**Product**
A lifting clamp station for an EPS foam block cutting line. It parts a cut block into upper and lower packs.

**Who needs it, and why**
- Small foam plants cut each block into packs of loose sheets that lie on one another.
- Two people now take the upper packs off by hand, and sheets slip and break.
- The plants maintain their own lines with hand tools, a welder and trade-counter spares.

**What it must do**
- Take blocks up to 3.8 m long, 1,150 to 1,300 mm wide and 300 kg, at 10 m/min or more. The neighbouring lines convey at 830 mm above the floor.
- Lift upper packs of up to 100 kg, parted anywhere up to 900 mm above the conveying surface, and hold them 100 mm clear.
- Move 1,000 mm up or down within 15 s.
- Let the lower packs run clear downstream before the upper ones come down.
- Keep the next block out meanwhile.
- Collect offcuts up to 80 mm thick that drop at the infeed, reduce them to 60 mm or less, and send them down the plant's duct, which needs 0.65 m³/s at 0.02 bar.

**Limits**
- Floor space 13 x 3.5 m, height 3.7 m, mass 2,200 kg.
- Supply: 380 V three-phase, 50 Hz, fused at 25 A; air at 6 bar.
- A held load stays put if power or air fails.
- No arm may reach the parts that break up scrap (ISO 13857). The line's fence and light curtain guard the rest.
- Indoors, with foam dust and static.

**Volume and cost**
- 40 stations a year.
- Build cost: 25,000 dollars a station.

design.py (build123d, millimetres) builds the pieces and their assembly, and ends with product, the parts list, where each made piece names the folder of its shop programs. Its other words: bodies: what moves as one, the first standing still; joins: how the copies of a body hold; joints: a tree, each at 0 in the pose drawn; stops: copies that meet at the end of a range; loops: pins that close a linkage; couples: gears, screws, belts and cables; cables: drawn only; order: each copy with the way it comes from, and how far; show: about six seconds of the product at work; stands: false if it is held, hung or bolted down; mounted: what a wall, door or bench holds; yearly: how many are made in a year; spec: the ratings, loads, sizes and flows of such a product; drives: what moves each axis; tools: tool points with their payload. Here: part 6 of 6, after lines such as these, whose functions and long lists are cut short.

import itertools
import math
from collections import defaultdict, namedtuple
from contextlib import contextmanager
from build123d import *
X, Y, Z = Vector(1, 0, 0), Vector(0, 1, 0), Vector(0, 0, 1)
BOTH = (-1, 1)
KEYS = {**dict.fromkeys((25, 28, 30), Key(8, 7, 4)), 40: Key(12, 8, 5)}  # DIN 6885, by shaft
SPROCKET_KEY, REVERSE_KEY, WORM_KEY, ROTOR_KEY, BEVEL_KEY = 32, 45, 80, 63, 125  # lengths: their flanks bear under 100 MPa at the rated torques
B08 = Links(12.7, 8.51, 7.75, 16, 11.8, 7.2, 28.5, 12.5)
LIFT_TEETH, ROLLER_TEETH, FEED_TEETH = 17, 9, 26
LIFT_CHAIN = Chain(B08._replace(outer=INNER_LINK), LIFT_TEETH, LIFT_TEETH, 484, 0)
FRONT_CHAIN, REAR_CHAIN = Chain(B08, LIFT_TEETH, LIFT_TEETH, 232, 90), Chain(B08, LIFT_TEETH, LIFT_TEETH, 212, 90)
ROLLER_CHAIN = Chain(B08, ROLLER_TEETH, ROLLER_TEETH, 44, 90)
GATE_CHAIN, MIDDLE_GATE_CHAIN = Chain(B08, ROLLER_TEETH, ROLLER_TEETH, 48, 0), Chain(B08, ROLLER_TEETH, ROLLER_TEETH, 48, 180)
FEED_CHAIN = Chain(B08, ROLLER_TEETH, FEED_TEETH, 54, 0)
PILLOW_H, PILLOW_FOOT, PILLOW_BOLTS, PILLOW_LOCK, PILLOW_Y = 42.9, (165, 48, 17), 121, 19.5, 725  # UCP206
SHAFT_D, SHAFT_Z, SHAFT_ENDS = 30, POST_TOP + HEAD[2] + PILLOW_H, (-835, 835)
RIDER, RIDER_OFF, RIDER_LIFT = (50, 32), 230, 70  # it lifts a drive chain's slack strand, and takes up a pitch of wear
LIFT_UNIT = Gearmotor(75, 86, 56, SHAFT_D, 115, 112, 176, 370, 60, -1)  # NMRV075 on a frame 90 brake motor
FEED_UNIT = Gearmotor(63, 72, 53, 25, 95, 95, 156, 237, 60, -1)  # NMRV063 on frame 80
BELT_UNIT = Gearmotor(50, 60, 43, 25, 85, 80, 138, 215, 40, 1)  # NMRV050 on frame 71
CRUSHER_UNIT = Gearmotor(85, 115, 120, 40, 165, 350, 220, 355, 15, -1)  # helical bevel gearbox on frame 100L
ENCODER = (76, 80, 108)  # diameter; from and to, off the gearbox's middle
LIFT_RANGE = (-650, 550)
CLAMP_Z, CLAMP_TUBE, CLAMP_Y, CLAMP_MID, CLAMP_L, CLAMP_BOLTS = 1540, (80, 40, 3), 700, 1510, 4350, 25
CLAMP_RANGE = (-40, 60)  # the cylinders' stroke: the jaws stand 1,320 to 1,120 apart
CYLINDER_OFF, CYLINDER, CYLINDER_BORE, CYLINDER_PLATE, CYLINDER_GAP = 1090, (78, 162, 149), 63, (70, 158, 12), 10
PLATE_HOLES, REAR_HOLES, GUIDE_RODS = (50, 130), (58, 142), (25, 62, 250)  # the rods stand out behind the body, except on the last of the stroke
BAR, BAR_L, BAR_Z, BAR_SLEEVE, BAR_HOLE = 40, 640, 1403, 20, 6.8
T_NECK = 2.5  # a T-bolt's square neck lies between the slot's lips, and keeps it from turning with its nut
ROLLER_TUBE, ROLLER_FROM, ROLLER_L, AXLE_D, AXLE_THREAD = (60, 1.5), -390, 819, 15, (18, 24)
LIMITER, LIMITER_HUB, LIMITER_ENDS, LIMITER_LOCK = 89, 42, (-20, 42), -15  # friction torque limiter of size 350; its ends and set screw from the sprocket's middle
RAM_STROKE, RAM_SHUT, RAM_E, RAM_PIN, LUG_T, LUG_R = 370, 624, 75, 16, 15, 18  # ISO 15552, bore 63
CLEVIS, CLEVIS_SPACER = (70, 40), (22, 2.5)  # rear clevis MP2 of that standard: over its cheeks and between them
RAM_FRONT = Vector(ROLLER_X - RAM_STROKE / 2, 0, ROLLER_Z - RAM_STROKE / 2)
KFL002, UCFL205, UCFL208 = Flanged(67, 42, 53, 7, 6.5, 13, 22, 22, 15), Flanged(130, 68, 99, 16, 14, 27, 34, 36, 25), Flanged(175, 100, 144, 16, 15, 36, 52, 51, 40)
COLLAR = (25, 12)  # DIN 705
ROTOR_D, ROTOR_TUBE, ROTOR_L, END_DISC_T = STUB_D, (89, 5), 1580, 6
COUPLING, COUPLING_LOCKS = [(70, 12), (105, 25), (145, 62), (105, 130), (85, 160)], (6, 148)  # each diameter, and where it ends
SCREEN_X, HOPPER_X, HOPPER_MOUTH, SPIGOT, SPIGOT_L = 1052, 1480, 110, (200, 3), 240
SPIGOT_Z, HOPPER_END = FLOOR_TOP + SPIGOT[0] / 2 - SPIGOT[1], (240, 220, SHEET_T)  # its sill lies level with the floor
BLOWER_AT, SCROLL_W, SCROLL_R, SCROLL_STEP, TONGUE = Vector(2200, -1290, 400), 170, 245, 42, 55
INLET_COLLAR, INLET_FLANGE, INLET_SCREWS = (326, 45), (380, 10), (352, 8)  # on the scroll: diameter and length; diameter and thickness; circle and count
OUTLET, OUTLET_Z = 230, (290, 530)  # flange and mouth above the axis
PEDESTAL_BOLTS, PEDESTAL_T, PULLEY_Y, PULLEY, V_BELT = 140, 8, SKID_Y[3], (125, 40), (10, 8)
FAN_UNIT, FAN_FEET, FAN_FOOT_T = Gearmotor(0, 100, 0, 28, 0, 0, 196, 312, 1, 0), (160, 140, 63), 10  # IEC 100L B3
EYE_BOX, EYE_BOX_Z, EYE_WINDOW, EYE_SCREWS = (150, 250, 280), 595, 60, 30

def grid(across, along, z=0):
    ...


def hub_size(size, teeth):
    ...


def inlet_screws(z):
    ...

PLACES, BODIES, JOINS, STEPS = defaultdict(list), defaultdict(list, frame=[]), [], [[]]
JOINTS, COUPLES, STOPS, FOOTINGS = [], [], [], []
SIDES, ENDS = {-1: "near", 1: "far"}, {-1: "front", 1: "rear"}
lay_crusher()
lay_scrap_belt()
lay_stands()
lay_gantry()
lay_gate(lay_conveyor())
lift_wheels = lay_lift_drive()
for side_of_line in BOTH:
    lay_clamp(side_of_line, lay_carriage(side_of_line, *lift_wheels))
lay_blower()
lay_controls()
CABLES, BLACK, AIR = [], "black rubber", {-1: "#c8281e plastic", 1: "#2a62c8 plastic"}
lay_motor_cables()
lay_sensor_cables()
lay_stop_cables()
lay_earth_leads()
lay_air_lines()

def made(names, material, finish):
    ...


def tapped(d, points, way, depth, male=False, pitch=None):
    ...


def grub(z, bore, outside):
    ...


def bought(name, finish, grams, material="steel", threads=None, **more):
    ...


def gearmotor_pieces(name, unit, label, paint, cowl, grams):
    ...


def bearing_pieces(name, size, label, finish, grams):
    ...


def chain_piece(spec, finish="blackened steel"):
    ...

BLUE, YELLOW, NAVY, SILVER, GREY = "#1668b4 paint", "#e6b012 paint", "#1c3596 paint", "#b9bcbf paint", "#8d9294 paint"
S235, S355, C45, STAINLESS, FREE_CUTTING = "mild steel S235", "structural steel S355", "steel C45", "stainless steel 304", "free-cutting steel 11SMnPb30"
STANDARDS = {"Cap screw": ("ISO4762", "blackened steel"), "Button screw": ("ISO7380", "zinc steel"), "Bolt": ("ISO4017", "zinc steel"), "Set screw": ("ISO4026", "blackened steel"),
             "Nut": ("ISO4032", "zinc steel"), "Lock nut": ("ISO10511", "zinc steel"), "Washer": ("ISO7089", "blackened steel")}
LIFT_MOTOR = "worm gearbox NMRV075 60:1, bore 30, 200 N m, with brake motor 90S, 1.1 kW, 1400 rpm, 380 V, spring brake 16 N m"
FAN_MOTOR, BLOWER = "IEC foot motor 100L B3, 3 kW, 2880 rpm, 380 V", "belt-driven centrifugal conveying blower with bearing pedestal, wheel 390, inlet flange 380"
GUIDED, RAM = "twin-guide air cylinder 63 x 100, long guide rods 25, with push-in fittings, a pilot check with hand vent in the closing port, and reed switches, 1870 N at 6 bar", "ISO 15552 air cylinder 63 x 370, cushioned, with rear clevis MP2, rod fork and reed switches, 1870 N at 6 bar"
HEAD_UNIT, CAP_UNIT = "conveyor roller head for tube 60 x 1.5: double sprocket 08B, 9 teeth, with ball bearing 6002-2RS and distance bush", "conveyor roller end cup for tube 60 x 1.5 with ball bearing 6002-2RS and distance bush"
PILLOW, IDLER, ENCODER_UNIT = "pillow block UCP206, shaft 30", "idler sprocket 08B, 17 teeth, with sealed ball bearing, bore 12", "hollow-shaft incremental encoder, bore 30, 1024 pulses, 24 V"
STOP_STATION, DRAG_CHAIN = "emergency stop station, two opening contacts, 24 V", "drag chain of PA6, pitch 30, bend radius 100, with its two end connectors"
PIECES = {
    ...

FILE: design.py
    **made("Carriage upright, Carriage bottom tube, Carriage top tube, Wheel ear, Wheel plate, Anchor lug, Cylinder mount, Cylinder pad, Clamp beam, Truss chord, End strut, Square strut, Diagonal strut, Truss foot, "
           "Gate arm, Gate lever, Gate cross tube, Gate lug, Coupling guard band, Coupling guard face, Gear guard band, Gear guard face, Guard back, Belt guard band, Belt guard face, Belt guard back, "
           "Guard wing, Slot cover, Feed guard band, Feed guard cheek, Photocell arm, Photocell plate, Photocell hood, Photocell cheek", S235, YELLOW),
    **made("Skid tube, Guard skid tube, Skid end tube, Drag chain bracket, Drum tube, Drum disc", S235, GREY),
    **made("Roller tube, Gate roller tube, Gate spacer, Arm sleeve, Idler spacer, Bar sleeve, Jack block, Sensor bracket, Top shim, Low shim, Clevis spacer, Chain anchor", S235, "zinc steel"),
    **made("Lift shaft, Lift drive shaft, Countershaft, Feed shaft, Crusher drive shaft", C45, "bright steel"),
    **made("Stop lug", S355, BLUE),
    **made("Pivot axle", "hardened shaft steel", "bright steel"),
    **made("Rotor gear, Reversing gear", C45, "blackened steel"),
    **made("Rotor tube, Rotor end disc, Keyed rotor stub, Idle rotor stub, Crusher disc, Drum stub, Tail drum shaft", S355, "bright steel"),
    **made("Roller axle, Gate roller axle, Torque sleeve", FREE_CUTTING, "zinc steel"),
    **made("Wheel sleeve", FREE_CUTTING, "blackened steel"),
    **made("Near belt side, Far belt side, Belt bed, Belt rib, Belt hood, Entry hood, Belt tray, Tail cover, Skirt bar, Crusher lid, Inlet cone, Inlet tube", STAINLESS, "stainless steel"),
    **made("Clamp bar, Sensor rail", "aluminium 6063-T6", "anodised aluminium"),
    **made("Guide wheel", "PA6", "#e3d6b8 plastic"),
    **made("Belt skirt", "rubber NBR", "#1f5a38 rubber"),
    **{name: {"bought": f"{STANDARDS[kind][0]} {size}", "finish": STANDARDS[kind][1]} for name in PLACES for kind, _, size in [name.rpartition(" ")] if kind in STANDARDS},
    **gearmotor_pieces("Lift", LIFT_UNIT, LIFT_MOTOR, SILVER, NAVY, (6000, 3000, 9500, 4000, 600)),
    "Lift brake": bought(LIFT_MOTOR, "blackened steel", 3400),
    **gearmotor_pieces("Feed", FEED_UNIT, "worm gearbox NMRV063 60:1 with motor 80, 0.55 kW, 1400 rpm, 380 V", "#4a4f55 paint", "black paint", (4200, 2000, 6700, 2500, 300)),
    **gearmotor_pieces("Belt", BELT_UNIT, "worm gearbox NMRV050 40:1 with motor 71, 0.37 kW, 1370 rpm, 380 V", SILVER, NAVY, (2400, 1100, 4400, 1600, 200)),
    **gearmotor_pieces("Crusher", CRUSHER_UNIT, "helical bevel gearbox 15:1, hollow bore 40, with motor 100L-4, 3 kW, 1440 rpm, 380 V", NAVY, NAVY, (38000, 4000, 19000, 7500, 700)),
    "Blower motor frame": bought(FAN_MOTOR, "#17447e paint", 17500, "aluminium"), "Blower motor cowl": bought(FAN_MOTOR, "#17447e paint", 600), "Blower motor rotor": bought(FAN_MOTOR, "steel", 6000),
    "Blower casing": bought(BLOWER, GREY, 26000, threads=tapped(8, inlet_screws(-INLET_COLLAR[1]), Z, INLET_FLANGE[1])),
    "Blower pedestal": bought(BLOWER, GREY, 45000), "Blower impeller": bought(BLOWER, "steel", 15000),
    "Pulley": bought("V-belt pulley SPZ 125, bore 28 with keyway", "blackened steel", 1500, "cast iron", grub(PULLEY[1] / 2 - 5, FAN_UNIT.bore, 56)),
    "V-belt": bought("V-belt SPZ 1250", "black rubber", 90, "rubber"),
    "Hose": bought("flexible spiral duct hose, bore 200, antistatic", "#173a78 plastic", 2600, "PVC", flexible=True),
    "Hose clip": bought("worm-drive hose clip 190-210", "stainless steel", 60, STAINLESS),
    "Scrap belt": bought("PVC conveyor belt 1300 x 3, endless, with 40 cross cleats 12 high", "#1f5a38 plastic", 34000, "PVC"),
    "Pillow block": bought(PILLOW, "#3a4046 paint", 1100, "cast iron"), "Pillow block ring": bought(PILLOW, "bright steel", 160, threads=grub(PILLOW_LOCK, SHAFT_D, 39.7)),
    **bearing_pieces("Gate bearing", KFL002, "flange bearing unit KFL002, shaft 15", "#3a4046 paint", (90, 30)),
    **bearing_pieces("Drum bearing", UCFL205, "flange bearing unit UCFL205, shaft 25", "#3a4046 paint", (520, 100)),
    **bearing_pieces("Rotor bearing", UCFL208, "flange bearing unit UCFL208, shaft 40", "#3a4046 paint", (1300, 300)),
    "Lift sprocket": bought("sprocket 08B-1, 17 teeth, hardened, bore 30 with keyway", "blackened steel", 420, C45, grub(B08.key, SHAFT_D, hub_size(B08, LIFT_TEETH))),
    "Torque limiter": bought("friction torque limiter 350-2 (two disc springs) with plate sprocket 08B-1, 26 teeth, bore 25 with keyway, set to 90 N m", "blackened steel", 1500, threads=grub(LIMITER_LOCK, FEED_UNIT.bore, LIMITER_HUB)),
    "Slip coupling": bought("flexible jaw coupling with friction torque limiter, both bores 40 with keyway, set to 560 N m", "blackened steel", 9500,
                            threads=[t for z, (d, _) in zip(COUPLING_LOCKS, (COUPLING[0], COUPLING[-1])) for t in grub(z, ROTOR_D, d)]),
    "Chain rider": bought("round chain rider 50 x 32 of UHMW-PE, with a steel bush M10", "#2f7d46 plastic", 85, "HDPE", tapped(10, [(0, 0, 0)], Z, RIDER[1])),
    "Idler sprocket": bought(IDLER, "blackened steel", 200), "Idler ring": bought(IDLER, "bright steel", 45),
    "Lift chain": chain_piece(LIFT_CHAIN), "Front drive chain": chain_piece(FRONT_CHAIN), "Rear drive chain": chain_piece(REAR_CHAIN), "Roller chain": chain_piece(ROLLER_CHAIN, "bright steel"),
    "Gate chain": chain_piece(GATE_CHAIN), "Middle gate chain": chain_piece(MIDDLE_GATE_CHAIN), "Feed chain": chain_piece(FEED_CHAIN),
    "Attachment plate": bought("outer plate of attachment link 08B-1 M2, with its pins", "blackened steel", 7),
    "Roller head": bought(HEAD_UNIT, "zinc steel", 370), "Roller head ring": bought(HEAD_UNIT, "bright steel", 145),
    "Roller cap": bought(CAP_UNIT, "zinc steel", 110), "Roller cap ring": bought(CAP_UNIT, "bright steel", 23),
    "Wheel bearing inner ring": {"bought": "BEARING 6004"}, "Wheel bearing outer ring": {"bought": "BEARING 6004", "finish": "blackened steel"},
    "Encoder body": bought(ENCODER_UNIT, "black paint", 350, "aluminium"), "Encoder hub": bought(ENCODER_UNIT, "bright steel", 120, threads=grub(ENCODER[2] + 7, LIFT_UNIT.bore, 40)),
    "Guided cylinder body": bought(GUIDED, "anodised aluminium", 3800, "aluminium"),
    "Guided cylinder slide": bought(GUIDED, "chrome", 3400, threads=tapped(10, grid(*PLATE_HOLES, CYLINDER_GAP + CYLINDER_PLATE[2]), -Z, CYLINDER_PLATE[2])),
    "Gate cylinder barrel": bought(RAM, "anodised aluminium", 3100, "aluminium"), "Gate cylinder rod": bought(RAM, "chrome", 1800),
    **{name: bought(f"shoulder screw ISO 7379, 16 x {n}, M12", "blackened steel", 52 + 3 * n // 2, threads=tapped(12, [(0, 0, -n)], -Z, 18, True))
       for name, n in (("Shoulder screw", 2 * RAM_PIN), ("Clevis screw", CLEVIS[0]))},
    "Collar": bought("shaft collar DIN 705 A, bore 15", "zinc steel", 28, threads=grub(COLLAR[1] / 2, AXLE_D, COLLAR[0])),
    **{f"Key {w}x{h}x{n}": bought(f"parallel key DIN 6885 A {w} x {h} x {n}", "steel", round(w * h * n * 0.0075), C45)
       for (w, h, _), lengths in ((KEYS[SHAFT_D], (SPROCKET_KEY, REVERSE_KEY, WORM_KEY)), (KEYS[ROTOR_D], (ROTOR_KEY, BEVEL_KEY))) for n in lengths},
    "Carriage bolt M10x30": bought("carriage bolt M10 x 30, DIN 603", "zinc steel", 29, threads=tapped(10, [(0, 0, -4)], -Z, 26, True)),
    "Heavy washer": bought("heavy washer DIN 7349, 13 x 30 x 6", "zinc steel", 27),
    "Cable clamp": bought("P-clip cable clamp for cable 6, screw M4", "black plastic", 1, "PA6"),
    "Strain relief": bought("strain relief clamp for a drag chain, three lines", "black plastic", 12, "PA6"),
    "Earth lug": bought("ring terminal M4 for 4 mm2, on a face masked from paint", "tin", 2, "copper"),
    **{f"T-bolt M8x{n}": bought(f"T-head bolt M8 x {n} with square neck, for slot 8", "zinc steel", 5 + n // 3, threads=tapped(8, [(0, 0, -T_NECK)], -Z, n - T_NECK, True)) for n in (16, 75)},
    "Flange nut M8": bought("serrated flange nut M8, DIN 6923", "zinc steel", 7, threads=tapped(8, [(0, 0, 0)], Z, 8)),
    "Buffer": bought("rubber buffer 30 x 20 with one stud M8 x 20", "black rubber", 35, "rubber", tapped(8, [(0, 0, 0)], -Z, 20, True)),
    "Drag chain run": bought(DRAG_CHAIN, "black plastic", 350, "PA6"), "Drag chain loop": bought(DRAG_CHAIN, "black plastic", 480, "PA6"),
    "Proximity switch": bought("inductive proximity switch M18, 8 mm, PNP, 24 V", "nickel", 70, "brass", tapped(18, [(0, 0, 0)], Z, 20, True, 1)),
    "Switch nut": bought("thin nut M18 x 1", "nickel", 8, "brass", tapped(18, [(0, 0, 0)], Z, 4, pitch=1)),
    "Post trunking": bought("slotted wiring duct 40 x 40", "#9b9c98 plastic", 550, "PVC"), "Post trunking lid": bought("lid for wiring duct 40", "#9b9c98 plastic", 250, "PVC"),
    "Low trunking": bought("cable trunking 80 x 40", "#c6c4b4 plastic", 800, "PVC"), "Low trunking lid": bought("lid for cable trunking 80", "#c6c4b4 plastic", 450, "PVC"),
    "Rail trunking": bought("cable trunking 45 x 40", "#c6c4b4 plastic", 1600, "PVC"), "Rail trunking lid": bought("lid for cable trunking 45", "#c6c4b4 plastic", 750, "PVC"),
    "Valve island": bought("valve island: two 5/3 exhaust-centre valves, each with two solenoids 24 V and flow controls, the gate's with twin pilot checks; lockable shut-off valve and filter regulator G1/4",
                           "anodised aluminium", 1700, "aluminium"),
    "Stop box": bought(STOP_STATION, "#f09a14 plastic", 180, "PC"), "Stop button": bought(STOP_STATION, "#c8201c plastic", 30, "PC"),
    "Terminal box": bought("terminal box 160 x 200 x 90, IP65, with five M20 glands for screened cable, 24-pole socket 500 V 16 A and earth bar", "#c6c4b4 paint", 2300, "aluminium"),
    "Signal box": bought("terminal box 160 x 200 x 90, IP65, with eighteen M12 glands and 42-pole socket 24 V 10 A", "#c6c4b4 paint", 2100, "aluminium"),
    "Photocell": bought("laser photoelectric sensor M18 with background suppression, on a stalk, 1.5 m, PNP, 24 V", "black plastic", 160, "PBT-GF30", tapped(4, [(0, s * EYE_SCREWS / 2, 0) for s in BOTH], Z, 12)),
}

product = {
    "name": "Lifting clamp station of an EPS block cutting line",
    "yearly": 40,
    "pieces": PIECES,
    "bodies": dict(BODIES),
    "joins": JOINS,
    "joints": JOINTS,
    "stops": STOPS,
    "loops": [{"between": ["gate ram", "gate"], "at": tuple(RAM_FRONT), "axis": tuple(Y)}],
    "couples": COUPLES,
    "drives": [
        # on sprockets of radius 34.6: the gearbox's 200 N m, and at the peak the motor's 7.5 N m x 60 x 0.62
        {"joint": "lift", "by": ["Lift motor frame-1", "Lift motor rotor-1"], "rated": 5800, "peak": 8000, "speed": 84, "brake": True},
        # two cylinders a side at 6 bar; with both solenoids off the valve vents, and the pilot checks in the closing ports shut and keep the grip
        *[{"joint": f"{SIDES[s]} clamp", "by": [f"Guided cylinder body-{n}", f"Guided cylinder slide-{n}"], "rated": 3740, "peak": 3740, "speed": 80} for s, n in zip(BOTH, (1, 3))],
        # 1682 N of pull on a lever of 185; the cylinder's cushioned ends are the gate's stops
        {"joint": "gate", "by": ["Gate cylinder barrel-1", "Gate cylinder rod-1"], "rated": 310, "peak": 310, "speed": 30},
        # the torque limiter passes 90 N m of this to the chain
        {"joint": "feed", "by": ["Feed motor frame-1", "Feed motor rotor-1"], "rated": 110, "peak": 165, "speed": 140},
        {"joint": "scrap belt", "by": ["Belt motor frame-1", "Belt motor rotor-1"], "rated": 68, "peak": 100, "speed": 205},
        {"joint": "crusher", "by": ["Crusher motor frame-1", "Crusher motor rotor-1"], "rated": 280, "peak": 560, "speed": 576},
        {"joint": "blower", "by": ["Blower motor frame-1", "Blower motor rotor-1"], "rated": 9.5, "peak": 20, "speed": 17280},
    ],
    "tools": [{"on": f"Clamp beam-{n}", "at": (CLAMP_MID, s * (CLAMP_Y - CLAMP_TUBE[1] / 2 - BAR_SLEEVE - BAR), CLAMP_Z), "payload_kg": 50} for n, s in enumerate(BOTH, 1)],
    # The cabinet (left out) feeds two rails and an earth core, each rail through a box and socket of its own:
    #   380 V three-phase to the terminal box (23 cores), fused at 25 A, behind the main switch and two safety contactors that a stop button or the line's light curtain drops
    #     lift motor 2.8 A: inverter 1.5 kW; its brake: contactor and rectifier, two more cores of its screened cable 7 x 1.5
    #     feed motor 1.6 A: inverter 0.75 kW, screened cable 4 x 1.5;  belt motor 1.1 A: contactor and overload relay, cable 4 x 1.5
    #     crusher motor 6.8 A: contactor and overload relay, cable 4 x 2.5;  blower motor 6.3 A: likewise, cable 4 x 1.5
    #   24 V to the signal box (33 cores, as the sensors share their supply), fused at 4 A, from the cabinet's supply
    #     encoder: the PLC's counter input;  four proximity switches: PLC inputs
    #     four valve solenoids 0.1 A: PLC outputs behind the safety relay;  three stop buttons: in series, in both channels of the safety relay
    #   earth: a core in each motor's cable, and leads of 4 mm2 from the terminal box's bar to stand, gantry, belt, crusher and blower
    #   air at 6 bar enters at the valve island's shut-off valve; blue lines close the clamps and raise the gate, red ones return them
    #     a stop or a power cut centres both valves: they shut off the supply and vent the pilot lines, the checks close, and a gripped pack and the gate stay where they are
    "cables": CABLES,
    "order": STEPS[0],
    "show": [
        {"move": {"gate": 90, "near clamp": CLAMP_RANGE[0], "far clamp": CLAMP_RANGE[0]}, "seconds": 1.2},
        {"move": {"feed": 270, "scrap belt": 360, "crusher": 720, "blower": 2160, "lift": 50}, "seconds": 1.3},
        {"move": {"gate": 0, "near clamp": 25, "far clamp": 25}, "seconds": 1},
        {"move": {"lift": LIFT_RANGE[1]}, "seconds": 1.2},
        {"move": {"feed": 540, "scrap belt": 720, "crusher": 1440, "blower": 4320}, "seconds": 0.8},
        {"move": {"lift": -460}, "seconds": 1.6},
        {"move": {"near clamp": CLAMP_RANGE[0], "far clamp": CLAMP_RANGE[0]}, "seconds": 0.5},
    ],
    "stands": False,
    "mounted": FOOTINGS,  # levelled on shims and anchored through their holes; the anchors are left out
    "spec": {
        "grams": 1750000,
        "volts": 380,
        "watts": 8020,
        "loads": [*({"on": f"Clamp beam-{n}", "newtons": 500, "way": (0, 0, -1)} for n in (1, 2)), {"on": "Roller tube-12", "newtons": 300, "way": (0, 0, -1)}],
        # the blower's outlet flange takes the plant's duct to the silo
        "flows": [{"of": "air", "bar": 0.02, "in": (HOPPER_X + SPIGOT_L / 4, 0, SPIGOT_Z), "out": tuple(BLOWER_AT + Vector(SCROLL_R, -SCROLL_W / 2, OUTLET_Z[1] - 20)), "bore": 100}],
    },
}
